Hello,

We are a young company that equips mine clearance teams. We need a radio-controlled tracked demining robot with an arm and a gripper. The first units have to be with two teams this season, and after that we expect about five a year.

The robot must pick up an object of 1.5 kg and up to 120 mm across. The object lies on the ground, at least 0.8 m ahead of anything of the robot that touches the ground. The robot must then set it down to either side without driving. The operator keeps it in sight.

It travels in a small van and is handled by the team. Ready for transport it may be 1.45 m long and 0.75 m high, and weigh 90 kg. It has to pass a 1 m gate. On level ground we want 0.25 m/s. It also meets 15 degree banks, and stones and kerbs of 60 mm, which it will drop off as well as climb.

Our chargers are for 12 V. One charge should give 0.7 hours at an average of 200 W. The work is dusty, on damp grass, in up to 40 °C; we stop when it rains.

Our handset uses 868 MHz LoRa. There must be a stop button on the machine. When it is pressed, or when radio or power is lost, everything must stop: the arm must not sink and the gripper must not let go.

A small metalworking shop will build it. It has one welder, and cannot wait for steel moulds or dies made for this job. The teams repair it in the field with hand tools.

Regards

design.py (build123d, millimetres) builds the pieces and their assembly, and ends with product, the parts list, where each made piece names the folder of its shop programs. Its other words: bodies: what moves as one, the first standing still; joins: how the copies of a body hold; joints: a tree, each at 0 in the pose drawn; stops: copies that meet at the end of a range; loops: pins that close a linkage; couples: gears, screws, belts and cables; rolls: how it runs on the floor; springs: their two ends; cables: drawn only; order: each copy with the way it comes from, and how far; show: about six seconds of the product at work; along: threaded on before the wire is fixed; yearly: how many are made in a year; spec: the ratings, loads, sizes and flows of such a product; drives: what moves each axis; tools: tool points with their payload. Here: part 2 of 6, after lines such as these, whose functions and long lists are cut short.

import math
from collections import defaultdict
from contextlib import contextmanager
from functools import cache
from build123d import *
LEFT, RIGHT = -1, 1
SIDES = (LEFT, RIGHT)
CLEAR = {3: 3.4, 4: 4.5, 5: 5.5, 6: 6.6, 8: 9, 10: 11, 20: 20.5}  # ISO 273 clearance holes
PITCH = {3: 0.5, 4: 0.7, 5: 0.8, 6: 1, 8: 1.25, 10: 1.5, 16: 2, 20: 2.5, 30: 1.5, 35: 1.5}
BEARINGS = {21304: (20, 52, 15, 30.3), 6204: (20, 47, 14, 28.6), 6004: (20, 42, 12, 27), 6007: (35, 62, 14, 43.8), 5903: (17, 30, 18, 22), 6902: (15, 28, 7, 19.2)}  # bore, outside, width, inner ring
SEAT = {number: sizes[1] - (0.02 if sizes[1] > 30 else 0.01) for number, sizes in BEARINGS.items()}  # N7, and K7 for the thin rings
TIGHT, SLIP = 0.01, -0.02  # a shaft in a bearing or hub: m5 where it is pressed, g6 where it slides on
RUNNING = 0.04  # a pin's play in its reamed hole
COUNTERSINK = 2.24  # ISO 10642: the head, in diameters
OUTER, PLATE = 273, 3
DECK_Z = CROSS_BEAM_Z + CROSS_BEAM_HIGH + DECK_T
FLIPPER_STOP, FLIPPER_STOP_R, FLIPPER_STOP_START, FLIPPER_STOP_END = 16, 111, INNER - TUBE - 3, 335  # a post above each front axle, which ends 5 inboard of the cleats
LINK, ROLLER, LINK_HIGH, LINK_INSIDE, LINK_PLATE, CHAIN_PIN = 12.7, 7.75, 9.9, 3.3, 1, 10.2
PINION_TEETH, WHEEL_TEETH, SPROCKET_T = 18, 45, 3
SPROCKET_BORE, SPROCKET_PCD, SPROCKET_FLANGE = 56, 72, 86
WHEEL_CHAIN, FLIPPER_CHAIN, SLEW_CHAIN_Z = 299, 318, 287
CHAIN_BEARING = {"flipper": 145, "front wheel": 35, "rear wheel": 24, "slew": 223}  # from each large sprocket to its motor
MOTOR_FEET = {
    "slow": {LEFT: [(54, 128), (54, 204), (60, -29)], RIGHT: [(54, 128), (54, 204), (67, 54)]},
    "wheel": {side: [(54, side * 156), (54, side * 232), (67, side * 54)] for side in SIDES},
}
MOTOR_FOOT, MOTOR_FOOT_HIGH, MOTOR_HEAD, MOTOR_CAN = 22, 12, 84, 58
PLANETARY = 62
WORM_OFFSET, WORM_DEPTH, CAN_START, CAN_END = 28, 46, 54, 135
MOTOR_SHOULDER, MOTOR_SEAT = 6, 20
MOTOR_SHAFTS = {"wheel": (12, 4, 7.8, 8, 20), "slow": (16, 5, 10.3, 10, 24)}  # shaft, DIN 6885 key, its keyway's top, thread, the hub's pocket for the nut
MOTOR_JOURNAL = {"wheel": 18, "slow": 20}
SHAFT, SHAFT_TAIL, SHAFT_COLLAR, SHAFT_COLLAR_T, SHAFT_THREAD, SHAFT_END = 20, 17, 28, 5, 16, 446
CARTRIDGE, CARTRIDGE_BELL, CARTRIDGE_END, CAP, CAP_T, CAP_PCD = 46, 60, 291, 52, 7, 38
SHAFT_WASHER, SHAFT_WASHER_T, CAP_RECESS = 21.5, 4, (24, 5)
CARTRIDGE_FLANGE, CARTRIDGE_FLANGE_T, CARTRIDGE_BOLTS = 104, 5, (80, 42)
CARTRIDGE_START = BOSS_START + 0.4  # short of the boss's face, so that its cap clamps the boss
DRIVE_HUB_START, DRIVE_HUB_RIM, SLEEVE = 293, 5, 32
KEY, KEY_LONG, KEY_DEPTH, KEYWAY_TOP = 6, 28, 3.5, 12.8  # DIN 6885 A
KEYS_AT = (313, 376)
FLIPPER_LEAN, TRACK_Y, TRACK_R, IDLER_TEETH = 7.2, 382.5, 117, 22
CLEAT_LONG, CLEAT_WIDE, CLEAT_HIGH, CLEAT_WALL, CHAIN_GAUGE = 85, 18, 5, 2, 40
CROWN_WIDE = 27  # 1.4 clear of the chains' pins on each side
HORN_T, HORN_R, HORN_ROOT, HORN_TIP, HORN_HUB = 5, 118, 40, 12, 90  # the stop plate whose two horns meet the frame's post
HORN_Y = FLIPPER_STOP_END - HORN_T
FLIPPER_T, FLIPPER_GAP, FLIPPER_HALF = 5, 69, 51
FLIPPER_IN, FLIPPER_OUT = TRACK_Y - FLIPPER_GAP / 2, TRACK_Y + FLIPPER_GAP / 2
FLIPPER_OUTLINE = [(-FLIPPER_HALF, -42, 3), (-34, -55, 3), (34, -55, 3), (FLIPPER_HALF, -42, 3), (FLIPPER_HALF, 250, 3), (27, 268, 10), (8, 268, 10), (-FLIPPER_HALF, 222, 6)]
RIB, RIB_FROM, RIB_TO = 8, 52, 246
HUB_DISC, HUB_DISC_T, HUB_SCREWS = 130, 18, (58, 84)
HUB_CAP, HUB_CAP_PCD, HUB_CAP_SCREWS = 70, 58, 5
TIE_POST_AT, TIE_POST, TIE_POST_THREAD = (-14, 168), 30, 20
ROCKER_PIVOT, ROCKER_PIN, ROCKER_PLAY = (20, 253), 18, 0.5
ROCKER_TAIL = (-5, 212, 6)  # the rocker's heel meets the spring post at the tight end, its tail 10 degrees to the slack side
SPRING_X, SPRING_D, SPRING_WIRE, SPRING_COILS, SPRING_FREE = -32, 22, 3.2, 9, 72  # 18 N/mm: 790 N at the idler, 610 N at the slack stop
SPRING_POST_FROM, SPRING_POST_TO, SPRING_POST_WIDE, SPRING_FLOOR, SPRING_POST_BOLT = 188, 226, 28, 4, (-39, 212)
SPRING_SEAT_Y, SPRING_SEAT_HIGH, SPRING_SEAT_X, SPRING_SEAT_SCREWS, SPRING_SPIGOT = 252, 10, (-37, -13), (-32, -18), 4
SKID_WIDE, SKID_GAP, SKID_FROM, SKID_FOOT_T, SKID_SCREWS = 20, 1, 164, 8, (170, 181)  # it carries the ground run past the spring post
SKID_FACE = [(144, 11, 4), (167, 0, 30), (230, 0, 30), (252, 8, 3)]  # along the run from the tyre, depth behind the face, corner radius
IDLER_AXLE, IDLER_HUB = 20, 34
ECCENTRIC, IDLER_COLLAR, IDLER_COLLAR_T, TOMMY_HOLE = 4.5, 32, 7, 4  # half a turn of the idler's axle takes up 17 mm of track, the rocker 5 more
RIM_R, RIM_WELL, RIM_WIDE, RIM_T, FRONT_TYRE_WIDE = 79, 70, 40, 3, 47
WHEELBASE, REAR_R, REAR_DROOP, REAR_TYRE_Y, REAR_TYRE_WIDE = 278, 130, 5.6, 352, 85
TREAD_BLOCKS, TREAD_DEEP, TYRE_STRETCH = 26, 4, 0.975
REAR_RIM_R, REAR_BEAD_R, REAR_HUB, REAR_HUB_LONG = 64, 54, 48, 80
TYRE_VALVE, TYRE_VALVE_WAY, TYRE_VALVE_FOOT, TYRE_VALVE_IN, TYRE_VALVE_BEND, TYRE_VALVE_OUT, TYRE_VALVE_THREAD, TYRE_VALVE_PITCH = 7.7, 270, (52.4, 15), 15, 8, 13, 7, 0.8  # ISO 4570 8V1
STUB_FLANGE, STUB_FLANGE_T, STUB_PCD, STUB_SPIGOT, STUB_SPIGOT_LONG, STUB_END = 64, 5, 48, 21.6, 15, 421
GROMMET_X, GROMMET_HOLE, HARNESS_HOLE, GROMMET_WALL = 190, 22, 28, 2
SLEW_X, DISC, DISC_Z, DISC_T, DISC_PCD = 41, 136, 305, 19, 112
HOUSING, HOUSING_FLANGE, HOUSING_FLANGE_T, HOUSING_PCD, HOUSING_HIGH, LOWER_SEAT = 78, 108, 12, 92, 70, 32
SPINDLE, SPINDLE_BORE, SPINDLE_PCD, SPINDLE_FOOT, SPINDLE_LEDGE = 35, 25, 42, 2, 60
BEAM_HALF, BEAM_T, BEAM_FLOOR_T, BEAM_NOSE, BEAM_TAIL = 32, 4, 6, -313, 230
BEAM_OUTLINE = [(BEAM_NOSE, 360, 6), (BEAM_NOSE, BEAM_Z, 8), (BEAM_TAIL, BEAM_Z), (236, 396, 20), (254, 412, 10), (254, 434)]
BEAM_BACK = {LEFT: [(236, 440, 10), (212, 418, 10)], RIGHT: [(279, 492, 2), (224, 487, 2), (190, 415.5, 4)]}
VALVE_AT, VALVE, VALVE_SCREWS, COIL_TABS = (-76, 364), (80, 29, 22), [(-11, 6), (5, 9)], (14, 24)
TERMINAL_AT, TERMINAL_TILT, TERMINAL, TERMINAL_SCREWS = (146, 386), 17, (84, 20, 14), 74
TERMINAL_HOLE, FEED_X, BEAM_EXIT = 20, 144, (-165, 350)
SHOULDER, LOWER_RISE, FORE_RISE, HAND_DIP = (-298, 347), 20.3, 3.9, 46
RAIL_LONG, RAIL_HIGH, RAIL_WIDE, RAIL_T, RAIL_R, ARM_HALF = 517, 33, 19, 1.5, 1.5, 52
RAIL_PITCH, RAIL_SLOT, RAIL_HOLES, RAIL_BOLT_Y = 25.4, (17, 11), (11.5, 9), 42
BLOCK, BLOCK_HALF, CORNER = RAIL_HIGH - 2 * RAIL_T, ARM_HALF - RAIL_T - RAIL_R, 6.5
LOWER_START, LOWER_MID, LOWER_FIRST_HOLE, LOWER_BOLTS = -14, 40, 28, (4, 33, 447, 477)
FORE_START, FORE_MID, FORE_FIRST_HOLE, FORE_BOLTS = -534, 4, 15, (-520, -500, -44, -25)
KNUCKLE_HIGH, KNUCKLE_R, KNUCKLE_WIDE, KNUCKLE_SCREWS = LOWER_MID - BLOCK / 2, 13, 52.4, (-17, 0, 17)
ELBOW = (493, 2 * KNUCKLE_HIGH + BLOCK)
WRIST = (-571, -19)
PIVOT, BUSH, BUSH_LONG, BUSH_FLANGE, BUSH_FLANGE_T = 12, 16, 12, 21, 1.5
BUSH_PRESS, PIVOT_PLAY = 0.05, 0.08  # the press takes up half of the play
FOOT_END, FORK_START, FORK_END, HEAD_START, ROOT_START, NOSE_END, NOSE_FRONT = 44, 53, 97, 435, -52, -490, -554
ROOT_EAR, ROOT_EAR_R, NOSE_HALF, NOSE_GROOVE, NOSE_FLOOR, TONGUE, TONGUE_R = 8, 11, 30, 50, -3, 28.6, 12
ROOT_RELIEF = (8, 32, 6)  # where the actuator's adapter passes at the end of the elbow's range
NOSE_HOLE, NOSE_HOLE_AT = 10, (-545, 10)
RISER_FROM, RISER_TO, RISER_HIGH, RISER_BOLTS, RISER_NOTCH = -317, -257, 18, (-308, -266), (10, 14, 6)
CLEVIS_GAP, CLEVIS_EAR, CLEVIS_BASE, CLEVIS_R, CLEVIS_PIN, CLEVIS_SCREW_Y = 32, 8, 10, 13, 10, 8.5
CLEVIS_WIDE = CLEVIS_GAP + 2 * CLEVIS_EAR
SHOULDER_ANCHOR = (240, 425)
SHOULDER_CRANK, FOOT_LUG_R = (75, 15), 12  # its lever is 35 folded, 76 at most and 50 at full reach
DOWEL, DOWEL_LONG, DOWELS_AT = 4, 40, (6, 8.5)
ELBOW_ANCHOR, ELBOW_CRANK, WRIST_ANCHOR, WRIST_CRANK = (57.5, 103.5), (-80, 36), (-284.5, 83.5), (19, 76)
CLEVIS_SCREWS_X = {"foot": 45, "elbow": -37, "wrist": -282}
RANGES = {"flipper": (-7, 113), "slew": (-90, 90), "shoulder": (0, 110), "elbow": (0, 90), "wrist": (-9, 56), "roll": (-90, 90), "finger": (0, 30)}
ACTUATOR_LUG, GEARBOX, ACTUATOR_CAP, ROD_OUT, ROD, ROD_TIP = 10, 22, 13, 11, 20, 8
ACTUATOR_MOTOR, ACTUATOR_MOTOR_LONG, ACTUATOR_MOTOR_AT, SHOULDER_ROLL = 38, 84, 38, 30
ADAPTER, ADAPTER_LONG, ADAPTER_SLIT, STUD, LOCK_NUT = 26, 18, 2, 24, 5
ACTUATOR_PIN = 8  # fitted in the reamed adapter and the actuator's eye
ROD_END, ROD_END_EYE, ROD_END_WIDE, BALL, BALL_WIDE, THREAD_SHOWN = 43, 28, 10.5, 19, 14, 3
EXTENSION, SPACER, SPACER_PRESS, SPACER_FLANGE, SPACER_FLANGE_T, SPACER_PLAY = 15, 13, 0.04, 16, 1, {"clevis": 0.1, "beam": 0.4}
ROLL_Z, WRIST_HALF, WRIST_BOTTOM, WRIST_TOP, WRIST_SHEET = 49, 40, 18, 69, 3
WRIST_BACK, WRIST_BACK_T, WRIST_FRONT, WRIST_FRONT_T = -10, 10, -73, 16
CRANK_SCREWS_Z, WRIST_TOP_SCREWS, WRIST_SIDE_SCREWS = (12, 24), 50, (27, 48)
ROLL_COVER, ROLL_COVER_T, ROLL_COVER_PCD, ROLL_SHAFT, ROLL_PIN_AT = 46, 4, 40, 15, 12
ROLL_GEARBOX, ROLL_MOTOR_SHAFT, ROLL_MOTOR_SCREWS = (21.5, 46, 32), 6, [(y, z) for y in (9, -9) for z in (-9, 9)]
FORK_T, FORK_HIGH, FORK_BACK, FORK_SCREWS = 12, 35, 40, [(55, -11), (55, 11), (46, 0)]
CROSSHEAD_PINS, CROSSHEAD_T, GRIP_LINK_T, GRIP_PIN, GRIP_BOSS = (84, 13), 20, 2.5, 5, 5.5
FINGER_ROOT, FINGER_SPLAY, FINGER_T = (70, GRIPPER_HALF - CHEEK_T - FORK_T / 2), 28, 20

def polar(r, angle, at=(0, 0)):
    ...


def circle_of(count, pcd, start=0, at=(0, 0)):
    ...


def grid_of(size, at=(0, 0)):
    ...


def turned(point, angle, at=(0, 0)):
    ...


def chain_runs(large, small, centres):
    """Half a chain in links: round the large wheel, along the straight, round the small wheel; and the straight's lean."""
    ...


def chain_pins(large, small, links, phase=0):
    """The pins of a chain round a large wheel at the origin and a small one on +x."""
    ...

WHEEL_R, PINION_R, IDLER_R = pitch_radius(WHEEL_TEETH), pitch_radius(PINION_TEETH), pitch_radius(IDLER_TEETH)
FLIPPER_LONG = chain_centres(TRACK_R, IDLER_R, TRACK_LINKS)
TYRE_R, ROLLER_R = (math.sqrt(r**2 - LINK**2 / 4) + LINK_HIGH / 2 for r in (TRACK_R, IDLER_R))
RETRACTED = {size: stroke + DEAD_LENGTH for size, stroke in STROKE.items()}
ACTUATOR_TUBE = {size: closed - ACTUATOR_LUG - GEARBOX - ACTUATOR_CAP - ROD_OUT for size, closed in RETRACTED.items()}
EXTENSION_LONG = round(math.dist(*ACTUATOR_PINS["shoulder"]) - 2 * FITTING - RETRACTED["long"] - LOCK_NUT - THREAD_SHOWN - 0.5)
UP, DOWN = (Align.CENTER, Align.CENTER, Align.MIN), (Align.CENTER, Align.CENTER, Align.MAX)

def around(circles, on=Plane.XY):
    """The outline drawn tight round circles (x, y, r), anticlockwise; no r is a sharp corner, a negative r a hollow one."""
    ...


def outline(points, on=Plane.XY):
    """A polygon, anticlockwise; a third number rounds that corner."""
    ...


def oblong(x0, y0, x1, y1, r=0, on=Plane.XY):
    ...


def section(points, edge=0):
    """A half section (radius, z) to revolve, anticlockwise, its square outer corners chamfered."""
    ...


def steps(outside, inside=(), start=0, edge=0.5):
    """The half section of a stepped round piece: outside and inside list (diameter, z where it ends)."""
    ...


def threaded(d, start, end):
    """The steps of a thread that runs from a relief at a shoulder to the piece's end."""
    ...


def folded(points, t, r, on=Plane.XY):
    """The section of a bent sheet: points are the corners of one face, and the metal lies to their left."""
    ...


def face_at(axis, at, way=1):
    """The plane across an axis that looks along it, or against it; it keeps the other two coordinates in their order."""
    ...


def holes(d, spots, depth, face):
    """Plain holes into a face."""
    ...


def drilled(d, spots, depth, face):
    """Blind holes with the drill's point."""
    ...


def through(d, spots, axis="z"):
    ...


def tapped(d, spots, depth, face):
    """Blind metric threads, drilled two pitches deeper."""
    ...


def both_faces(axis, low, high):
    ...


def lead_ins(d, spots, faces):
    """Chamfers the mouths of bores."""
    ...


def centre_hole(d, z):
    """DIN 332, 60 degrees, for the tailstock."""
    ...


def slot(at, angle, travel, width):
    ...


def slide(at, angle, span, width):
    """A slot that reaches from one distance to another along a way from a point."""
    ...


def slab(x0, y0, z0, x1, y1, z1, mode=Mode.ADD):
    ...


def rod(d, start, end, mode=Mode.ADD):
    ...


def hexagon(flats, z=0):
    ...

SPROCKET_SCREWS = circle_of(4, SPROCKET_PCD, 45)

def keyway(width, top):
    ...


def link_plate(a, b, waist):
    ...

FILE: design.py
@cache
def make_chain(large, small, links, phase=0, outer_waist=6.4):
    pins = chain_pins(large, small, links, phase)
    pairs = list(zip(pins, pins[1:] + pins[:1]))
    inner, outer = LINK_INSIDE / 2, LINK_INSIDE / 2 + LINK_PLATE
    layers = [(link_plate(*pair, 6.4), z) for pair in pairs[1::2] for z in (inner, -outer)]
    layers += [(link_plate(*pair, outer_waist), z) for pair in pairs[::2] for z in (outer, -outer - LINK_PLATE)]
    plates = [Solid.extrude(Pos(0, 0, z) * face, (0, 0, LINK_PLATE)) for face, z in layers]
    pin = Solid.revolve(steps([(3.6, -inner), (ROLLER, inner), (3.6, CHAIN_PIN / 2)], start=-CHAIN_PIN / 2, edge=0), 360, Axis.Z)
    return plates[0].fuse(*plates[1:], *[Pos(x, y, 0) * pin for x, y in pins])


def worm_axis(kind, side):
    """The wheels' motors are mirror images; the slow ones differ only in their feet."""
    return Plane((0, WORM_OFFSET * (side if kind == "wheel" else 1), -WORM_DEPTH), x_dir=(0, 1, 0), z_dir=(1, 0, 0))


def make_gear_head(kind, side):
    worm = lambda along, y=0, z=0: worm_axis(kind, side).from_local_coords((y, z, along))
    bore = MOTOR_JOURNAL[kind] / 2 + 0.1
    neck = [(PLANETARY / 2, -30), (PLANETARY / 2, -6), (14, -4)] if kind == "slow" else [(21, -30), (14, -4)]
    with BuildPart() as part:
        revolve(section([(0, -58), (MOTOR_HEAD / 2, -58), (MOTOR_HEAD / 2, -52), (39, -52), (39, -36), (34, -30), *neck, (14, 2), (bore, 2), (bore, -30), (0, -30)]), Axis.Z)
        rod(23, worm(-26), worm(40))
        rod(12, worm(-31), worm(-26))  # the worm's thrust screw
        add(Solid.make_cone(19, 31, 14, worm_axis(kind, side).offset(CAN_START - 20)))
        rod(62, worm(CAN_START - 6), worm(CAN_START))
        for y, z in circle_of(2, 52, 90):  # the can's screws
            rod(8, worm(CAN_START - 14, y, z), worm(CAN_START - 6, y, z))
        for spot in circle_of(4, MOTOR_HEAD - 7, 20):  # the cover's screws
            rod(5.5, (*spot, -60.5), (*spot, -58))
        for r, angle in MOTOR_FEET[kind][side]:
            upright = Plane.XZ.rotated((0, 0, angle))
            extrude(outline([(24, -33), (36, -33), (r - 8, 1 - MOTOR_FOOT_HIGH), (r - 8, -1), (r - 14, -1), (24, -18)], upright), 9, both=True)
            extrude(outline([(36, -30), (38, -42), (r - 9, -MOTOR_FOOT_HIGH - 3), (r - 9, -8)], upright), 1.5, both=True)  # rib
            rod(MOTOR_FOOT, (*polar(r, angle), -MOTOR_FOOT_HIGH), (*polar(r, angle), 0))
        holes(CLEAR[6], [polar(*foot) for foot in MOTOR_FEET[kind][side]], MOTOR_FOOT_HIGH, face_at("z", 0))
    return part.part


def make_motor_can(kind, side):
    r, worm = MOTOR_CAN / 2, worm_axis(kind, side)
    with BuildPart() as part:
        can = section([(0, CAN_START), (r + 2, CAN_START), (r + 2, CAN_START + 2), (r, CAN_START + 3), (r, CAN_END - 5), (r - 5, CAN_END), (17, CAN_END), (15, CAN_END + 6), (7, CAN_END + 6), (6, CAN_END + 13), (0, CAN_END + 13)])
        revolve(worm * can, Axis(worm.origin, worm.z_dir))
    return part.part


MOTOR_PLUG = (-20, -12, -78)


def make_motor_cover():
    x, y, z = MOTOR_PLUG
    with BuildPart() as part:
        revolve(section([(0, -66), (28, -66), (28, -68), (30.5, -68), (31, -66), (35, -63), (35, -58), (0, -58)]), Axis.Z)
        extrude(oblong(-4, -18, 22, 16, 4, Plane.XY.offset(-66)), -5)
        extrude(oblong(-1.5, -15.5, 19.5, 13.5, 2, Plane.XY.offset(-68)), -3, mode=Mode.SUBTRACT)
        for angle in (70, 120, 290):  # ribs
            extrude(slide((0, 0), angle, (15, 28.5), 2).moved(Pos(0, 0, -66)), -1.5)
        extrude(oblong(x - 7, y - 10, x + 7, y + 14, 3, Plane.XY.offset(-62)), -10)  # keyed socket
        extrude(oblong(x - 5, y - 8, x + 5, y + 12, 2, Plane.XY.offset(-72)), z + 72)  # plug
        slab(x - 2, y + 12, z + 1, x + 2, y + 15.5, -68)  # latch
    return part.part


MOTOR_THREAD = (MOTOR_SHOULDER + MOTOR_SEAT - 0.5, MOTOR_SHOULDER + MOTOR_SEAT + 15)


def make_motor_shaft(kind):
    shaft, key, keyway_top, nut, _ = MOTOR_SHAFTS[kind]
    with BuildPart() as part:
        revolve(steps([(MOTOR_JOURNAL[kind], MOTOR_SHOULDER), (shaft, MOTOR_THREAD[0]), (nut, MOTOR_THREAD[1])], start=-29.8), Axis.Z)
        slab(0, -key / 2, MOTOR_SHOULDER + 2, keyway_top - 0.3, key / 2, MOTOR_THREAD[0] - 2)
    return part.part


# Front axle: z is the distance from the robot's centre plane

TAIL_SEAT = CARTRIDGE_START + BEARINGS[5903][2]
BELL_SEAT = CARTRIDGE_END - BEARINGS[21304][2]
COLLAR_SEAT = CARTRIDGE_END + SHAFT_COLLAR_T

INNER_SEAT = FLIPPER_IN - BEARINGS[6204][2]
OUTER_SEAT = FLIPPER_OUT - BEARINGS[6204][2]
CAP_SCREWS = circle_of(6, CAP_PCD)


def make_cartridge():
    outside = [(CARTRIDGE + SLIP, OUTER), (CARTRIDGE_FLANGE, OUTER + CARTRIDGE_FLANGE_T), (CARTRIDGE_BELL, CARTRIDGE_END)]
    with BuildPart() as part:
        revolve(steps(outside, [(SEAT[5903], TAIL_SEAT), (26, OUTER + 1), (44, BELL_SEAT), (SEAT[21304], CARTRIDGE_END)], CARTRIDGE_START), Axis.Z)
        tapped(4, CAP_SCREWS, 12, face_at("z", CARTRIDGE_START, -1))
        through(CLEAR[6], grid_of(CARTRIDGE_BOLTS))
    return part.part


def make_cartridge_cap():
    """Holds the tail bearing's outer ring, and keeps its grease in."""
    bore, deep = CAP_RECESS
    with BuildPart() as part:
        revolve(steps([(CAP, CAP_T)], [(0, CAP_T - deep), (bore, CAP_T)]), Axis.Z)
        through(CLEAR[4], CAP_SCREWS)
    return part.part


def make_shaft_washer():
    r, hole, head = SHAFT_WASHER / 2, CLEAR[6] / 2, 6 * COUNTERSINK / 2
    with BuildPart() as part:
        revolve(section([(hole, 0), (r, 0), (r, SHAFT_WASHER_T), (head, SHAFT_WASHER_T), (hole, SHAFT_WASHER_T - head + hole)], 0.3), Axis.Z)
    return part.part


def make_front_shaft():
    """Its collar takes the whole pull of the axle nut, through the hubs and the flipper's bearings."""
    seat_end = FLIPPER_OUT + FLIPPER_T - 1
    with BuildPart() as part:
        revolve(steps([(SHAFT_TAIL + TIGHT, TAIL_SEAT), (SHAFT + TIGHT, CARTRIDGE_END), (SHAFT_COLLAR, COLLAR_SEAT), (SHAFT + SLIP, seat_end), *threaded(SHAFT_THREAD, seat_end, SHAFT_END)], start=CARTRIDGE_START + 0.5), Axis.Z)
        centre_hole(5, SHAFT_END)
        tapped(6, [(0, 0)], 16, face_at("z", CARTRIDGE_START + 0.5, -1))
        for z in KEYS_AT:
            extrude(Plane.YZ.offset(SHAFT / 2) * slot((0, z), 90, KEY_LONG - KEY, KEY), -KEY_DEPTH, mode=Mode.SUBTRACT)
    return part.part


def make_key():
    with BuildPart() as part:
        extrude(slot((0, 0), 0, KEY_LONG - KEY, KEY), KEY)
    return part.part


def make_ring(outside, bore, long):
    """A plain washer, spacer or sleeve."""
    with BuildPart() as part:
        revolve(steps([(outside, long)], [(bore, long)], edge=0.3), Axis.Z)
    return part.part


def make_drive_hub():
    seat = WHEEL_CHAIN - SPROCKET_T / 2
    with BuildPart() as part:
        revolve(steps([(SPROCKET_FLANGE, seat), (SPROCKET_BORE, seat + SPROCKET_T + 1), (SLEEVE, INNER_SEAT - 2), (SHAFT_COLLAR, INNER_SEAT)], [(CARTRIDGE_BELL + 2, DRIVE_HUB_START), (SHAFT_COLLAR + 1, COLLAR_SEAT), (SHAFT, INNER_SEAT)], DRIVE_HUB_START - DRIVE_HUB_RIM), Axis.Z)
        through(6, SPROCKET_SCREWS)
        keyway(KEY, KEYWAY_TOP)
    return part.part


def make_wheel_hub():
    seat = TRACK_Y - RIM_T / 2
    with BuildPart() as part:
        revolve(steps([(SHAFT_COLLAR, FLIPPER_IN + 2), (SLEEVE, seat - 12), (SPROCKET_FLANGE, seat), (SPROCKET_BORE, seat + RIM_T + 1), (SLEEVE, OUTER_SEAT - 6), (SHAFT_COLLAR, OUTER_SEAT)], [(SHAFT, OUTER_SEAT)], FLIPPER_IN), Axis.Z)
        through(6, SPROCKET_SCREWS)
        keyway(KEY, KEYWAY_TOP)
    return part.part


FLIPPER_CLOCK = CHAIN_BEARING["flipper"] + 180 - FLIPPER_LEAN


def make_inner_hub():
    seat = FLIPPER_CHAIN + SPROCKET_T / 2
    with BuildPart() as part:
        revolve(steps([(SPROCKET_BORE, seat), (SPROCKET_FLANGE, HORN_Y), (SPROCKET_BORE, FLIPPER_IN)], [(40, INNER_SEAT), (SEAT[6204], FLIPPER_IN)], seat - SPROCKET_T - 1), Axis.Z)
        through(CLEAR[6], SPROCKET_SCREWS)
    return part.part


HUB_CAP_SPOTS = circle_of(HUB_CAP_SCREWS, HUB_CAP_PCD)
HUB_SPOTS = grid_of(HUB_SCREWS[::-1])


def make_outer_hub():
    with BuildPart() as part:
        revolve(steps([(HUB_DISC, FLIPPER_OUT)], [(40, OUTER_SEAT), (SEAT[6204], FLIPPER_OUT)], FLIPPER_OUT - HUB_DISC_T, edge=1), Axis.Z)
        through(5, HUB_CAP_SPOTS)
        through(6, HUB_SPOTS)
    return part.part


def make_hub_cap():
    with BuildPart() as part:
        revolve(steps([(HUB_CAP, FLIPPER_T)], [(40, FLIPPER_T)]), Axis.Z)
        through(CLEAR[5], HUB_CAP_SPOTS)
    return part.part


def make_axle_collar(outside, neck, neck_long, long):
    """The thick washer under an axle nut; its neck bears on the inner ring."""
    with BuildPart() as part:
        revolve(steps([(neck, neck_long), (outside, long)], [(SHAFT + 0.2, long)]), Axis.Z)
    return part.part


def make_front_rim():
    half = [(RIM_WELL - 2, RIM_T / 2), (RIM_WELL - 2, RIM_WIDE / 2), (RIM_WELL, RIM_WIDE / 2 + 2), (RIM_R, RIM_WIDE / 2 + 2), (RIM_R, RIM_WIDE / 2), (RIM_WELL, RIM_WIDE / 2)]
    bore = SPROCKET_BORE / 2 + 0.1
    with BuildPart() as part:
        revolve(section([(bore, -RIM_T / 2)] + [(r, -z) for r, z in half] + half[::-1] + [(bore, RIM_T / 2)]), Axis.Z)
        through(CLEAR[6], SPROCKET_SCREWS)
    return part.part


def make_front_tyre():
    wide, crown = FRONT_TYRE_WIDE / 2, CROWN_WIDE / 2
    half = [(RIM_WELL * TYRE_STRETCH, RIM_WIDE / 2), (RIM_R + 0.5, RIM_WIDE / 2), (RIM_R + 4, wide, 5), (98, wide, 8), (106, crown, 1), (TYRE_R, crown, 3), (TYRE_R, 7), (TYRE_R - 2, 6.5), (TYRE_R - 2, 4.5), (TYRE_R, 4)]
    with BuildPart() as part:
        revolve(outline([(p[0], -p[1], *p[2:]) for p in half] + half[::-1], Plane.XZ), Axis.Z)
    return part.part


# Flipper

SPRING_SEAT_BOLTS = [(x, SPRING_SEAT_Y) for x in SPRING_SEAT_SCREWS]
ROCKER_GAP = FLIPPER_GAP - 2 * (FLIPPER_T + ROCKER_PLAY)
SPRING_FOOT = SPRING_POST_FROM + SPRING_FLOOR
SPRING_POST_FACE = SPRING_X - SPRING_POST_WIDE / 2
SPRING_FITTED = SPRING_SEAT_Y - SPRING_SEAT_HIGH / 2 - SPRING_FOOT
IDLER_SCREW = (0, FLIPPER_LONG + ECCENTRIC)
INNER_PLATE_SPOTS = [turned(spot, FLIPPER_CLOCK) for spot in SPROCKET_SCREWS]
STOP_SPACER_T = FLIPPER_IN - FLIPPER_T - FLIPPER_STOP_END


def make_flipper_plate(outer):
    with BuildPart() as part:
        extrude(outline(FLIPPER_OUTLINE), FLIPPER_T)
        through((HUB_CAP if outer else SPROCKET_BORE) + 0.2, [(0, 0)])
        through(CLEAR[6], grid_of(HUB_SCREWS) if outer else INNER_PLATE_SPOTS)
        through(CLEAR[TIE_POST_THREAD if outer else 10], [TIE_POST_AT])
        through(CLEAR[8], [ROCKER_PIVOT, SPRING_POST_BOLT])
    return part.part


def make_stop_plate():
    """At each end of the flipper's range the straight edge of a horn lies against the frame's post."""
    beside = math.degrees(math.asin(FLIPPER_STOP / 2 / FLIPPER_STOP_R))
    with BuildPart() as part:
        Cylinder(HORN_HUB / 2, HORN_T, align=UP)
        for limit, way in zip(RANGES["flipper"], (1, -1)):
            horn = [(0, 0, 0), (HORN_R, 0, 1), (HORN_R - 2, way * HORN_TIP, 4), (0, way * HORN_ROOT, 0)][::way]
            extrude(outline([(*turned((x, y), 90 - FLIPPER_LEAN - limit + way * beside), r) for x, y, r in horn]), HORN_T)
        through(SPROCKET_BORE + 0.2, [(0, 0)])
        through(CLEAR[6], INNER_PLATE_SPOTS)
    return part.part


def make_stop_spacer():
    with BuildPart() as part:
        Cylinder(HORN_HUB / 2, STOP_SPACER_T, align=UP)
        through(SPROCKET_BORE + 0.2, [(0, 0)])
        through(CLEAR[6], SPROCKET_SCREWS)
    return part.part


def make_flipper_rib():  # a bar welded on in place of a lip too short for the brake
    with BuildPart() as part:
        Box(RIB, RIB, RIB_TO - RIB_FROM, align=UP)
    return part.part


def make_tie_post():
    with BuildPart() as part:
        revolve(steps([(TIE_POST, FLIPPER_GAP), *threaded(TIE_POST_THREAD, FLIPPER_GAP, FLIPPER_GAP + 19)], edge=1), Axis.Z)
        tapped(10, [(0, 0)], 22, face_at("z", 0, -1))
    return part.part


def make_rocker(side):
    """The seat's screws are sunk in the face that looks away from the idler, so that they swing past the flipper plate."""
    heel, throat = (SPRING_X - 9, SPRING_SEAT_Y - 8, 4), (SPRING_X + 15, SPRING_SEAT_Y - 17, -6)
    with BuildPart() as part:
        extrude(around([heel, throat, ROCKER_TAIL, (*ROCKER_PIVOT, 13), (*IDLER_SCREW, 10), (SPRING_X - 12, SPRING_SEAT_Y + 4, 4)]), FLIPPER_T)
        through(ROCKER_PIN, [ROCKER_PIVOT])
        through(CLEAR[6], [IDLER_SCREW])
        with Locations(*[both_faces("z", 0, FLIPPER_T)[side == LEFT](*spot) for spot in SPRING_SEAT_BOLTS]):
            CounterSinkHole(CLEAR[5] / 2, 5 * COUNTERSINK / 2, FLIPPER_T, 90)
        lead_ins(ROCKER_PIN, [ROCKER_PIVOT], both_faces("z", 0, FLIPPER_T))
    return part.part


def both_ends(d, spots, depth, long):
    tapped(d, spots, depth, face_at("z", 0, -1))
    tapped(d, spots, depth, face_at("z", long))


def make_rocker_post():
    """Its whole end faces bear on the flipper plates; the spring seat and the idler's axle keep the rockers apart."""
    with BuildPart() as part:
        revolve(steps([(ROCKER_PIN - RUNNING, FLIPPER_GAP)], edge=0.3), Axis.Z)
        both_ends(8, [(0, 0)], 18, FLIPPER_GAP)
    return part.part


def make_spring_post():
    """A bar between the flipper plates, with a deep cup that guides the spring and a foot for the skid; it is also both of the rocker's stops."""
    with BuildPart() as part:
        extrude(oblong(SPRING_POST_FACE, SPRING_POST_FROM, SPRING_POST_FACE + SPRING_POST_WIDE, SPRING_POST_TO), FLIPPER_GAP)
        slab(SPRING_POST_FACE, SKID_FROM, (FLIPPER_GAP - SKID_WIDE) / 2, SPRING_POST_FACE + SKID_FOOT_T, SPRING_POST_FROM, (FLIPPER_GAP + SKID_WIDE) / 2)
        holes(SPRING_D + 1, [(SPRING_X, FLIPPER_GAP / 2)], SPRING_POST_TO - SPRING_FOOT, face_at("y", SPRING_POST_TO))
        lead_ins(SPRING_D + 1, [(SPRING_X, FLIPPER_GAP / 2)], [face_at("y", SPRING_POST_TO)])
        both_ends(8, [SPRING_POST_BOLT], 18, FLIPPER_GAP)
        through(CLEAR[5], [(y, FLIPPER_GAP / 2) for y in SKID_SCREWS], "x")
    return part.part


def make_track_skid():
    """Lies between the chains, like the tyre's crown. The cleats' backs ride up its ramps when a kerb presses the run in."""
    lean = chain_runs(TRACK_R, IDLER_R, FLIPPER_LONG)[3]
    face = [(*turned((SKID_GAP + depth - TYRE_R, along), -lean), r) for along, depth, r in SKID_FACE]
    with BuildPart() as part:
        extrude(outline([(SPRING_POST_FACE, SKID_FROM), (SPRING_POST_FACE, SPRING_POST_TO)] + face[::-1]), SKID_WIDE / 2, both=True)
        tapped(5, [(y, 0) for y in SKID_SCREWS], 19, face_at("x", SPRING_POST_FACE))
    return part.part


def make_spring_seat():
    """A bar between the rockers. Only its middle reaches out over the spring: the cleats' screws pass on either side."""
    (near, far), middle, under = SPRING_SEAT_X, ROCKER_GAP / 2, SPRING_SEAT_Y - SPRING_SEAT_HIGH / 2
    pad = SPRING_X - SPRING_D / 2 - 1
    plan = [(near, 0), (far, 0), (far, ROCKER_GAP), (near, ROCKER_GAP), (near, middle + 14, 6), (pad, middle + 8, 4), (pad, middle - 8, 4), (near, middle - 14, 6)]
    with BuildPart() as part:
        extrude(outline(plan, Plane.XZ.offset(-under)), SPRING_SEAT_HIGH, dir=(0, 1, 0))
        rod(SPRING_D - 2 * SPRING_WIRE - 0.6, (SPRING_X, under, middle), (SPRING_X, under - SPRING_SPIGOT, middle))
        both_ends(5, SPRING_SEAT_BOLTS, 13, ROCKER_GAP)
    return part.part


def make_spring(outside, wire, long):
    with BuildPart() as part:
        revolve(steps([(outside, long)], [(outside - 2 * wire, long)], edge=0), Axis.Z)
    return part.part


def make_idler_axle():
    """Its screws stand off centre. With them eased, a tommy bar between the cleats turns it to take up the track's wear."""
    with BuildPart() as part:
        revolve(steps([(IDLER_COLLAR, IDLER_COLLAR_T), (IDLER_AXLE - 0.1, ROCKER_GAP)]), Axis.Z)
        both_ends(6, [(0, ECCENTRIC)], 14, ROCKER_GAP)
        drilled(TOMMY_HOLE, circle_of(4, IDLER_COLLAR), 4.5, lambda x, y: Plane((x, y, IDLER_COLLAR_T / 2), z_dir=(x, y, 0)))
    return part.part


def make_idler():
    end = ROCKER_GAP / 2 - 0.3
    with BuildPart() as part:
        revolve(steps([(IDLER_HUB, -CROWN_WIDE / 2), (2 * ROLLER_R, CROWN_WIDE / 2), (IDLER_HUB, end)], [(IDLER_AXLE, end)], IDLER_COLLAR_T - end, edge=1), Axis.Z)
    return part.part


CLEAT_FLANGE = [(CLEAT_WIDE / 2, 0), (CLEAT_WIDE / 2, CLEAT_HIGH), (CLEAT_WIDE / 2 - CLEAT_WALL, CLEAT_HIGH), (CLEAT_WIDE / 2 - CLEAT_WALL, CLEAT_WALL)]
CLEAT_SECTION = CLEAT_FLANGE + [(-y, z) for y, z in CLEAT_FLANGE[::-1]]


def make_cleat():
    with BuildPart() as part:
        extrude(outline(CLEAT_SECTION, Plane.YZ), CLEAT_LONG / 2, both=True)
        through(CLEAR[4], [(side * CHAIN_GAUGE / 2, 0) for side in SIDES])
    return part.part


# Rear wheel

REAR_SEATS = (REAR_TYRE_Y - REAR_HUB_LONG / 2, REAR_TYRE_Y + REAR_HUB_LONG / 2 - BEARINGS[6004][2])
REAR_COLLAR = (REAR_TYRE_Y + REAR_HUB_LONG / 2, 7)


def make_stub_axle():
    seat_end = sum(REAR_COLLAR) - 1
    with BuildPart() as part:
        revolve(steps([(STUB_SPIGOT, OUTER), (STUB_FLANGE, OUTER + STUB_FLANGE_T), (BEARINGS[6004][3] - 1, REAR_SEATS[0]), (SHAFT + SLIP, seat_end), *threaded(SHAFT_THREAD, seat_end, STUB_END)], start=OUTER - STUB_SPIGOT_LONG), Axis.Z)
        centre_hole(5, STUB_END)
        through(CLEAR[6], circle_of(3, STUB_PCD))
    return part.part


def make_sprocket_carrier():
    seat, end = WHEEL_CHAIN + SPROCKET_T / 2, REAR_TYRE_Y - RIM_T / 2
    with BuildPart() as part:
        revolve(steps([(SPROCKET_BORE, seat), (SPROCKET_FLANGE, end)], [(REAR_HUB + 0.1, seat + 18), (60, end)], seat - SPROCKET_T - 1), Axis.Z)
        tapped(6, SPROCKET_SCREWS, 12, face_at("z", seat, -1))
        tapped(6, SPROCKET_SCREWS, 12, face_at("z", end))
    return part.part


def make_rear_rim():
    hub, end, seat, deep = REAR_HUB / 2, REAR_HUB_LONG / 2, SEAT[6004] / 2, BEARINGS[6004][2]
    half = [(17, end - deep), (seat, end - deep), (seat, end), (hub, end), (hub, RIM_T / 2), (44, RIM_T / 2), (50, 9), (REAR_BEAD_R - 2, 25), (58, 30), (REAR_RIM_R, 33), (REAR_RIM_R, 30.5), (REAR_BEAD_R, 24)]
    with BuildPart() as part:
        revolve(section([(r, -z) for r, z in half] + half[::-1]), Axis.Z)
        through(CLEAR[6], SPROCKET_SCREWS)
        rod(TYRE_VALVE, *[(*polar(r, TYRE_VALVE_WAY), TYRE_VALVE_FOOT[1]) for r in (44, REAR_BEAD_R)], Mode.SUBTRACT)
    return part.part


def make_tyre_valve():
    """The inner tube's bent stem; z runs out of its mouth."""
    with BuildPart() as part:
        rod(TYRE_VALVE, (0, 0, 0), (0, 0, -TYRE_VALVE_OUT))
        revolve(Pos(0, 0, -TYRE_VALVE_OUT) * Face(Wire.make_circle(TYRE_VALVE / 2)), Axis((TYRE_VALVE_BEND, 0, -TYRE_VALVE_OUT), (0, -1, 0)), 90)
        rod(TYRE_VALVE, *[(x, 0, -TYRE_VALVE_OUT - TYRE_VALVE_BEND) for x in (TYRE_VALVE_BEND, TYRE_VALVE_IN)])
    return part.part


def make_valve_cap():
    with BuildPart() as part:
        revolve(steps([(10, 1.5), (6, 5)], [(TYRE_VALVE, 0), (0, 5)], -TYRE_VALVE_THREAD), Axis.Z)
    return part.part


def make_rear_tyre():
    wide, carcass = REAR_TYRE_WIDE / 2, REAR_R - TREAD_DEEP
    both = lambda half: outline([(p[0], -p[1], *p[2:]) for p in half] + half[::-1], Plane.XZ)
    bead = [(REAR_BEAD_R * TYRE_STRETCH, 23), (REAR_BEAD_R, 24), (REAR_RIM_R + 0.5, 30.8)]
    casing = both(bead + [(78, wide, 20), (carcass, wide, 36)])
    tread = both([(94, wide - 1), (REAR_R, wide - 1, 33)])
    block = lambda z0, z1, angle: Solid.revolve((tread & oblong(0, z0, REAR_R + 1, z1, 0, Plane.XZ)).face(), angle, Axis.Z)
    pitch = 360 / TREAD_BLOCKS
    rows = [(block(-7, 7, 0.7 * pitch), 0)] + [(block(*sorted((way * a, way * b)), share * pitch), shift) for way in (-1, 1) for a, b, share, shift in ((10, 24, 0.7, 0.5), (27, wide, 0.62, 0))]
    with BuildPart() as part:
        revolve(casing, Axis.Z)
        add([Rot(0, 0, (k + shift) * pitch) * lug for lug, shift in rows for k in range(TREAD_BLOCKS)])
    return part.part


# Turntable: z counts from its deck

UPPER_SEAT = HOUSING_HIGH - BEARINGS[6007][2]
SPINDLE_SCREWS = circle_of(4, SPINDLE_PCD, 45)
DISC_SCREWS = circle_of(4, DISC_PCD)
RING_Z = SLEW_CHAIN_Z + SPROCKET_T / 2
SPINDLE_WASHER = LOWER_SEAT - BEARINGS[6007][2] - 3


def make_turntable_housing():
    seat, mouth, shoulder = SEAT[6007], BEARINGS[6007][1] + 1, BEARINGS[6007][1] - 7
    with BuildPart() as part:
        revolve(steps([(HOUSING_FLANGE, HOUSING_FLANGE_T), (HOUSING, HOUSING_HIGH)], [(mouth, LOWER_SEAT - BEARINGS[6007][2] - 1), (seat, LOWER_SEAT), (shoulder, UPPER_SEAT), (seat, HOUSING_HIGH)]), Axis.Z)
        through(6, circle_of(4, HOUSING_PCD, 45))
    return part.part


def make_spindle():
    """The sprocket ring rests on its ledge until the disc is screwed on."""
    top, shoulder, ledge = DISC_Z - DECK_Z, SPINDLE_WASHER + 2.5, RING_Z - SPROCKET_T - DECK_Z - 0.2
    outside = [(SPINDLE, shoulder - 3), (SPINDLE - 1.5 * PITCH[SPINDLE], shoulder), (SPINDLE + TIGHT, HOUSING_HIGH), (BEARINGS[6007][3] - 0.8, HOUSING_HIGH + 2), (SPINDLE_LEDGE, ledge), (SPROCKET_BORE - RUNNING, top)]
    with BuildPart() as part:
        revolve(steps(outside, [(SPINDLE_BORE, top)], SPINDLE_FOOT, edge=0.8), Axis.Z)
        tapped(6, SPINDLE_SCREWS, 14, face_at("z", top))
    return part.part


def make_slotted_nut(d, outside, high):
    with BuildPart() as part:
        revolve(section([(d / 2, 0), (outside / 2 - 4, 0), (outside / 2, 2.3), (outside / 2, high), (d / 2, high)]), Axis.Z)
        with PolarLocations(outside / 2, 4):
            Box(4, 5, high, align=UP, mode=Mode.SUBTRACT)
    return part.part


def make_sprocket_ring():
    with BuildPart() as part:
        revolve(steps([(DISC, DISC_Z - RING_Z)], [(SPROCKET_BORE, DISC_Z - RING_Z)]), Axis.Z)
        through(8, DISC_SCREWS)
        through(6, [turned(spot, CHAIN_BEARING["slew"]) for spot in SPROCKET_SCREWS])
    return part.part


def make_turntable_disc():
    with BuildPart() as part:
        revolve(steps([(DISC, DISC_T)], [(HARNESS_HOLE + 4, DISC_T)], edge=1), Axis.Z)
        through(CLEAR[8], DISC_SCREWS)
        through(CLEAR[6], SPINDLE_SCREWS)
    return part.part


# Beam

VALVE_SPOTS = [(VALVE_AT[0] + x, VALVE_AT[1] + z) for x, z in VALVE_SCREWS]
TERMINAL_SPOTS = [(way * TERMINAL_SCREWS / 2, 0) for way in (-1, 1)]
GUSSET_FOOT, GUSSET_TIP = BEAM_OUTLINE[-1], BEAM_BACK[RIGHT][0][:2]


def make_beam_side(side):
    with BuildPart() as part:
        extrude(outline(BEAM_OUTLINE + BEAM_BACK[side]), BEAM_T)
        through(PIVOT, [SHOULDER])
        through(SPACER, [SHOULDER_ANCHOR])
        for d, spot in ((PIVOT, SHOULDER), (SPACER, SHOULDER_ANCHOR)):
            lead_ins(d, [spot], [both_faces("z", 0, BEAM_T)[side == LEFT]])
        if side == LEFT:
            through(4, VALVE_SPOTS + [turned(spot, TERMINAL_TILT, TERMINAL_AT) for spot in TERMINAL_SPOTS])
            through(TERMINAL_HOLE, [TERMINAL_AT])
        else:
            through(GROMMET_HOLE, [BEAM_EXIT])
    return part.part


def make_beam_floor():
    on_disc = lambda spots: [(SLEW_X + x, y) for x, y in spots]
    with BuildPart() as part:
        extrude(oblong(SHOULDER[0] + 6, BEAM_T - BEAM_HALF, BEAM_TAIL, BEAM_HALF - BEAM_T), BEAM_FLOOR_T)
        through(HARNESS_HOLE, [(SLEW_X, 0), (FEED_X, 0)])
        through(CLEAR[6], on_disc(SPINDLE_SCREWS))
        through(CLEAR[8], on_disc(DISC_SCREWS[::2]))
    return part.part


def make_beam_gusset():
    half, long = BEAM_HALF - BEAM_T, math.dist(GUSSET_FOOT, GUSSET_TIP) - 4
    with BuildPart() as part:
        extrude(outline([(0, -half), (4, -half), (long, half - 4), (long, half), (0, half)]), BEAM_T)
    return part.part

# Arm links


def make_rail(start, first_hole, pattern, bolts):
    """Perforated channel; its web's outer face is z = 0, and x counts from the link's pivot."""
    half = RAIL_HIGH / 2
    spots = [start + first_hole + k * RAIL_PITCH for k in range(int((RAIL_LONG - first_hole - 12) / RAIL_PITCH) + 1)]
    of_kind = lambda kind: [(x, 0) for k, x in enumerate(spots) if pattern[k % 3] == kind]
    with BuildPart() as part:
        extrude(folded([(-half, RAIL_WIDE), (-half, 0), (half, 0), (half, RAIL_WIDE)], RAIL_T, RAIL_R, Plane.YZ.offset(start)), RAIL_LONG)
        extrude([slot(spot, 0, RAIL_SLOT[0] - RAIL_SLOT[1], RAIL_SLOT[1]) for spot in of_kind("slot")], RAIL_T, mode=Mode.SUBTRACT)
        through(RAIL_HOLES[0], of_kind("large"))
        through(RAIL_HOLES[1], of_kind("small"))
        through(CLEAR[6], [(x, ARM_HALF - RAIL_BOLT_Y) for x in bolts], "y")
    return part.part


def make_lower_rail():
    return make_rail(LOWER_START, LOWER_FIRST_HOLE, ("small", "large", "slot"), LOWER_BOLTS)


def make_upper_rail():
    return make_rail(FORE_START, FORE_FIRST_HOLE, ("slot", "large", "small"), FORE_BOLTS + RISER_BOLTS)


def rail_bolts(xs):
    return [(x, side * RAIL_BOLT_Y) for x in xs for side in SIDES]


def clevis_screws(which):
    return [(CLEVIS_SCREWS_X[which], side * CLEVIS_SCREW_Y) for side in SIDES]


KNUCKLE_DOWELS = [(way * DOWELS_AT[0], way * DOWELS_AT[1]) for way in (-1, 1)]


def make_foot_block():
    gap, wide = CLEVIS_GAP / 2, CLEVIS_WIDE / 2
    half = [(LOWER_START, BLOCK_HALF), (FOOT_END, BLOCK_HALF), (FOOT_END, wide, CORNER), (FORK_END, wide), (FORK_END, gap), (FORK_START, gap, CORNER)]
    blends = [(SHOULDER_CRANK[0] + way * (FOOT_LUG_R + CORNER + 1), KNUCKLE_HIGH - CORNER, -CORNER) for way in (-1, 1)]
    lug = around([(FORK_START, KNUCKLE_HIGH), blends[0], (*SHOULDER_CRANK, FOOT_LUG_R), blends[1], (FORK_END, KNUCKLE_HIGH), (SHOULDER_CRANK[0], LOWER_MID)], Plane.XZ)
    with BuildPart() as part:
        extrude(lug, wide, both=True)
        slab(FOOT_END, -gap, 0, FORK_END, gap, LOWER_MID, Mode.SUBTRACT)
        extrude(outline([(p[0], -p[1], *p[2:]) for p in half] + half[::-1], Plane.XY.offset(KNUCKLE_HIGH)), BLOCK)
        through(CLEAR[6], rail_bolts(LOWER_BOLTS[:2]) + [(0, y) for y in KNUCKLE_SCREWS])
        through(DOWEL, KNUCKLE_DOWELS)
        through(8, clevis_screws("foot"))
        through(SPACER, [SHOULDER_CRANK], "y")
        lead_ins(SPACER, [SHOULDER_CRANK], both_faces("y", -wide, wide))
    return part.part


def make_head_block():
    with BuildPart() as part:
        slab(HEAD_START, -BLOCK_HALF, KNUCKLE_HIGH, LOWER_START + RAIL_LONG, BLOCK_HALF, KNUCKLE_HIGH + BLOCK)
        through(CLEAR[6], rail_bolts(LOWER_BOLTS[2:]) + [(ELBOW[0], y) for y in KNUCKLE_SCREWS])
        through(DOWEL, [(ELBOW[0] - x, y) for x, y in KNUCKLE_DOWELS])
        through(40, [((HEAD_START + ELBOW[0]) / 2 - 3, 0)])  # lightens it
    return part.part


def make_knuckle():
    """The bushed eye of shoulder and elbow, its pivot along z."""
    with BuildPart() as part:
        extrude(around([(0, 0, KNUCKLE_R), (KNUCKLE_R, KNUCKLE_HIGH), (-KNUCKLE_R, KNUCKLE_HIGH)]), KNUCKLE_WIDE / 2, both=True)
        through(BUSH, [(0, 0)])
        lead_ins(BUSH, [(0, 0)], both_faces("z", -KNUCKLE_WIDE / 2, KNUCKLE_WIDE / 2))
        drilled(DOWEL, [(x, -y) for x, y in KNUCKLE_DOWELS], DOWEL_LONG - BLOCK + 1, face_at("y", KNUCKLE_HIGH))
        tapped(6, [(0, z) for z in KNUCKLE_SCREWS], 11.5, face_at("y", KNUCKLE_HIGH))
    return part.part


def make_bush():
    with BuildPart() as part:
        revolve(steps([(BUSH + BUSH_PRESS, 0), (BUSH_FLANGE, BUSH_FLANGE_T)], [(PIVOT, BUSH_FLANGE_T)], -BUSH_LONG, edge=0.3), Axis.Z)
    return part.part


ROOT_GAP = 2 * (BEAM_HALF - BEAM_T)
PINS = {  # diameter, length to the shoulder, thread, thread's length, head
    "Shoulder pin": (PIVOT, 2 * BEAM_HALF + 0.1, 10, 14.5, 4),
    "Elbow pin": (PIVOT, ROOT_GAP + 2 * ROOT_EAR + 0.1, 10, 14.5, 4),
    "Wrist pin": (PIVOT, CLEVIS_WIDE + 0.1, 10, 14.5, 4),
    "Clevis pin": (CLEVIS_PIN, CLEVIS_WIDE + 2 * SPACER_FLANGE_T - 0.5, 8, 12, 3),
    "Tail pin": (CLEVIS_PIN, 2 * BEAM_HALF + 2 * SPACER_FLANGE_T - 0.8, 8, 12, 3),
    "Actuator pin": (ACTUATOR_PIN, ADAPTER - 0.3, 6, 10, 4),
    "Finger pin": (GRIP_PIN, FINGER_T + 0.25, 4, 7, 2),
    "Link pin": (GRIP_PIN, FINGER_T + 2 * GRIP_LINK_T + 0.25, 4, 7, 2),
    "Root pin": (GRIP_PIN, FORK_HIGH + 0.25, 4, 7, 2),
}
SOCKETS = {PIVOT: (6, 5), CLEVIS_PIN: (5, 4), ACTUATOR_PIN: (4, 3), GRIP_PIN: (3, 1.7)}  # the hexagon key that holds a pin while its nut is turned: flats, depth
CENTRE_HOLES = {6: 1.5, 8: 3.2, 10: 4}  # by thread


def make_pin(name, broached=True):
    """A headed pivot pin with a lock nut; z runs from under the head."""
    d, grip, thread, long, head = PINS[name]
    flats, deep = SOCKETS[d]
    with BuildPart() as part:
        revolve(steps([(d + 4, 0), (d - (PIVOT_PLAY if d == PIVOT else RUNNING), grip), *threaded(thread, grip, grip + long)], start=-head, edge=0.4), Axis.Z)
        if d != GRIP_PIN:
            holes(flats - 0.1, [(0, 0)], deep + 2, face_at("z", -head, -1))
            centre_hole(CENTRE_HOLES[thread], grip + long)
        if broached:
            extrude(hexagon(flats, -head), deep, mode=Mode.SUBTRACT)
    return part.part


def make_spacer(gap, ear, play):
    """Pressed through an ear from outside, up to its flange; a pair of them clamps a rod end's ball. z = 0 is the ear's outer face."""
    bore, free, tight, flange = (d / 2 for d in (CLEVIS_PIN, SPACER - 0.2, SPACER + SPACER_PRESS, SPACER_FLANGE))
    tip = -ear - (gap - BALL_WIDE - play) / 2
    with BuildPart() as part:
        revolve(section([(bore, tip), (free, tip), (free, -ear - 1), (tight, -ear), (tight, 0), (flange, 0), (flange, SPACER_FLANGE_T), (bore, SPACER_FLANGE_T)], 0.4), Axis.Z)
    return part.part


FORE_LOW, FORE_HIGH = FORE_MID - BLOCK / 2, FORE_MID + BLOCK / 2
FORE_END = FORE_START + RAIL_LONG


def make_root_block():
    long, wide, deep = ROOT_RELIEF
    ear = around([(ROOT_START, FORE_LOW), (FORE_END, FORE_LOW), (0, 0.5, ROOT_EAR_R), (FORE_END, FORE_HIGH), (ROOT_START, FORE_HIGH)], Plane.XZ)
    with BuildPart() as part:
        slab(ROOT_START, -BLOCK_HALF, FORE_LOW, FORE_END, BLOCK_HALF, FORE_HIGH)
        extrude(ear, ROOT_GAP / 2 + ROOT_EAR, both=True)
        extrude(oblong(FORE_END - 4, -ROOT_GAP / 2, 40, ROOT_GAP / 2, CORNER), 40, both=True, mode=Mode.SUBTRACT)
        extrude(oblong(ROOT_START - 2 * CORNER, -wide / 2, ROOT_START + long, wide / 2, CORNER, Plane.XY.offset(FORE_LOW)), deep, mode=Mode.SUBTRACT)
        through(PIVOT, [(0, 0)], "y")
        lead_ins(PIVOT, [(0, 0)], both_faces("y", -ROOT_GAP / 2 - ROOT_EAR, ROOT_GAP / 2 + ROOT_EAR))
        through(CLEAR[6], rail_bolts(FORE_BOLTS[2:]))
        through(8, clevis_screws("elbow"))
    return part.part


def make_nose_block():
    tongue = around([(*WRIST, TONGUE_R), (NOSE_FRONT + 16, FORE_LOW - 10, -10), (NOSE_END, FORE_LOW), (NOSE_END, NOSE_FLOOR), (NOSE_FRONT - 9, NOSE_FLOOR)], Plane.XZ)
    with BuildPart() as part:
        slab(FORE_START, -BLOCK_HALF, FORE_LOW, NOSE_END, BLOCK_HALF, FORE_HIGH)
        slab(NOSE_FRONT, -NOSE_HALF, FORE_LOW, FORE_START, NOSE_HALF, FORE_HIGH)
        slab(NOSE_FRONT, -NOSE_GROOVE / 2, NOSE_FLOOR, NOSE_END, NOSE_GROOVE / 2, FORE_HIGH, Mode.SUBTRACT)
        extrude(tongue, TONGUE / 2, both=True)
        through(BUSH, [WRIST], "y")
        lead_ins(BUSH, [WRIST], both_faces("y", -TONGUE / 2, TONGUE / 2))
        through(CLEAR[6], rail_bolts(FORE_BOLTS[:2]))
        through(NOSE_HOLE, [NOSE_HOLE_AT], "y")
    return part.part


RISER_Z = FORE_MID + RAIL_HIGH / 2


def make_riser():
    long, wide, deep = RISER_NOTCH
    with BuildPart() as part:
        slab(RISER_FROM, -BLOCK_HALF, RISER_Z, RISER_TO, BLOCK_HALF, RISER_Z + RISER_HIGH)
        extrude(slide((RISER_FROM, 0), 0, (-wide, long - wide / 2), wide).moved(Pos(0, 0, RISER_Z + RISER_HIGH)), -deep, mode=Mode.SUBTRACT)
        through(CLEAR[6], rail_bolts(RISER_BOLTS))
        through(8, clevis_screws("wrist"))
    return part.part


CLEVISES = {  # the seat's height, the pin, and the corners behind and ahead of the eye
    "foot": (KNUCKLE_HIGH + BLOCK, ELBOW_ANCHOR, [(36, 0), (64, 0), (78, 11)], []),
    "elbow": (FORE_HIGH, ELBOW_CRANK, [(ROOT_START, 0), (FORE_END - 1, 0), (FORE_END - 1, CLEVIS_BASE)], []),
    "wrist": (RISER_Z + RISER_HIGH, WRIST_ANCHOR, [(-310, 0), (RISER_TO, 0), (RISER_TO, CLEVIS_BASE), (-260, CLEVIS_BASE + CORNER, -CORNER)], [(-309, CLEVIS_BASE + CORNER, -CORNER), (-310, CLEVIS_BASE)]),
}


def make_clevis(which):
    seat, pin, behind, ahead = CLEVISES[which]
    lifted = lambda corners: [(x, seat + z, *r) for x, z, *r in corners]
    with BuildPart() as part:
        extrude(around(lifted(behind) + [(*pin, CLEVIS_R)] + lifted(ahead), Plane.XZ), CLEVIS_WIDE / 2, both=True)
        slab(pin[0] - 100, -CLEVIS_GAP / 2, seat + CLEVIS_BASE, pin[0] + 100, CLEVIS_GAP / 2, seat + 100, Mode.SUBTRACT)
        if which == "elbow":
            slab(pin[0] - 100, -CLEVIS_GAP / 2, seat, ROOT_START, CLEVIS_GAP / 2, seat + 100, Mode.SUBTRACT)
        through(SPACER, [pin], "y")
        lead_ins(SPACER, [pin], both_faces("y", -CLEVIS_WIDE / 2, CLEVIS_WIDE / 2))
        through(CLEAR[8], clevis_screws(which))
    return part.part


# Linear actuators: z runs from the rear pin along the rod, the motor lies on +x

TUBE_START = ACTUATOR_LUG + GEARBOX
ADAPTER_SLIT_ENDS = (-ROD_TIP - ADAPTER_SLIT, ROD_TIP - ADAPTER_SLIT)


def actuator_tube(grow, z):
    return outline([(-17 - grow, -9, 3), (-10, -15 - grow, 3), (18, -15 - grow, 3), (18, 15 + grow, 3), (-10, 15 + grow, 3), (-17 - grow, 9, 3)], Plane.XY.offset(z))


def actuator_gearbox(grow, z):
    return around([(-11, -12, 8 + grow), (ACTUATOR_MOTOR_AT, 0, 20 + grow), (-11, 12, 8 + grow)], Plane.XY.offset(z))


ACTUATOR_GLAND = (22, 25, ACTUATOR_LUG + GEARBOX / 2)


def make_actuator_case(size):
    """The gearbox holds the spur gears and the screw's thrust bearing, the tube the nut and the two switches."""
    motor = Axis((ACTUATOR_MOTOR_AT, 0, 0), (0, 0, 1))
    r, end, seam = ACTUATOR_MOTOR / 2, TUBE_START + ACTUATOR_MOTOR_LONG, TUBE_START - 6
    x, y, z = ACTUATOR_GLAND
    with BuildPart() as part:
        revolve(steps([(ROD, ACTUATOR_LUG)], start=-ROD_TIP), Axis.Z)
        extrude(actuator_gearbox(-0.5, ACTUATOR_LUG), GEARBOX)
        extrude(actuator_gearbox(0, ACTUATOR_LUG + 0.5), seam - ACTUATOR_LUG - 1)
        extrude(actuator_gearbox(0, seam), TUBE_START - seam)
        extrude(actuator_tube(0, TUBE_START), ACTUATOR_TUBE[size])
        revolve(Pos(ACTUATOR_MOTOR_AT, 0, 0) * section([(0, TUBE_START), (r + 0.5, TUBE_START), (r + 0.5, TUBE_START + 8), (r, TUBE_START + 8), (r, end - 5), (r - 0.6, end - 4.5), (r, end - 4), (r, end - 1), (r - 1, end), (6, end), (5, end + 2), (0, end + 2)]), motor)
        for way in (-1, 1):  # the screws of gearbox and motor
            rod(7, (20, way * 16, TUBE_START), (20, way * 16, TUBE_START + 7))
            rod(5.5, (20, way * 16, TUBE_START + 7), (20, way * 16, TUBE_START + 10))
            rod(4, (ACTUATOR_MOTOR_AT + way * 14, 0, end), (ACTUATOR_MOTOR_AT + way * 14, 0, end + 1))
        holes(6, [(-12, -13), (-12, 13), (20, -14), (20, 14), (ACTUATOR_MOTOR_AT + 14, 0)], 2, face_at("z", ACTUATOR_LUG, -1))
        rod(10, (x, 0, z), (x, y, z))  # cable gland
        holes(ROD + 0.2, [(0, 0)], ACTUATOR_TUBE[size] - 8, face_at("z", TUBE_START + ACTUATOR_TUBE[size]))
        through(ACTUATOR_PIN, [(0, 0)], "y")
    return part.part


def make_actuator_cap():
    with BuildPart() as part:
        extrude(actuator_tube(1, 0), ACTUATOR_CAP)
        through(ROD + 0.2, [(0, 0)])
    return part.part


def make_actuator_rod(size):
    """Its pin is the origin."""
    with BuildPart() as part:
        revolve(steps([(ROD, ROD_TIP)], start=TUBE_START + 8.2 - RETRACTED[size]), Axis.Z)
        through(ACTUATOR_PIN, [(0, 0)], "y")
    return part.part


def make_adapter(slit=True):
    """Joins an actuator's pin, at the origin, to a rod end. Its cup is slit, so that the pin's nut draws it onto the eye."""
    long = ADAPTER_LONG
    with BuildPart() as part:
        revolve(steps([(ADAPTER, long), *threaded(10, long, long + STUD)], [(ROD + 0.1, ROD_TIP + 0.3), (0, long + STUD)], -ROD_TIP, edge=0.8), Axis.Z)
        through(ACTUATOR_PIN, [(0, 0)], "y")
        if slit:
            extrude(Plane.YZ * slide((0, 0), 90, ADAPTER_SLIT_ENDS, ADAPTER_SLIT), ADAPTER, mode=Mode.SUBTRACT)
    return part.part


def make_rod_extension():
    with BuildPart() as part:
        revolve(steps([(EXTENSION, EXTENSION_LONG), *threaded(10, EXTENSION_LONG, EXTENSION_LONG + STUD)], edge=0.8), Axis.Z)
        centre_hole(4, EXTENSION_LONG + STUD)
        tapped(10, [(0, 0)], STUD - 4, face_at("z", 0, -1))
    return part.part


def make_rod_end():
    """Its ball is the origin, its shank runs along z."""
    with BuildPart() as part:
        revolve(section([(0, 10), (5.2, 10), (7.5, 20), (7.5, ROD_END - 7), (0, ROD_END - 7)]), Axis.Z)
        extrude(hexagon(17, ROD_END - 7), 7)
        rod(ROD_END_EYE, (0, -ROD_END_WIDE / 2, 0), (0, ROD_END_WIDE / 2, 0))
        through(BALL + 4, [(0, 0)], "y")
        holes(10, [(0, 0)], 20, face_at("z", ROD_END))
    return part.part


def make_rod_end_race():
    with BuildPart() as part:
        rod(BALL + 4, (0, -ROD_END_WIDE / 2, 0), (0, ROD_END_WIDE / 2, 0))
        Sphere(BALL / 2 + 0.08, rotation=(90, 0, 0), mode=Mode.SUBTRACT)
    return part.part


def make_rod_end_ball():
    with BuildPart() as part:
        Sphere(BALL / 2, rotation=(90, 0, 0))
        Box(BALL + 1, BALL_WIDE, BALL + 1, mode=Mode.INTERSECT)
        through(CLEVIS_PIN, [(0, 0)], "y")
    return part.part


# Wrist: plates across the hand have their x along the robot's y

CRANK_Y = (CLEVIS_GAP + CLEVIS_EAR) / 2
CRANK_SPOTS = [(side * CRANK_Y, z) for side in SIDES for z in CRANK_SCREWS_Z]
ROLL_MOTOR_SPOTS = [(y, ROLL_Z + z) for y, z in ROLL_MOTOR_SCREWS]
ROLL_COVER_SPOTS = circle_of(6, ROLL_COVER_PCD)
WRIST_WALLS = (WRIST_FRONT + WRIST_FRONT_T / 2, WRIST_BACK - WRIST_BACK_T / 2)
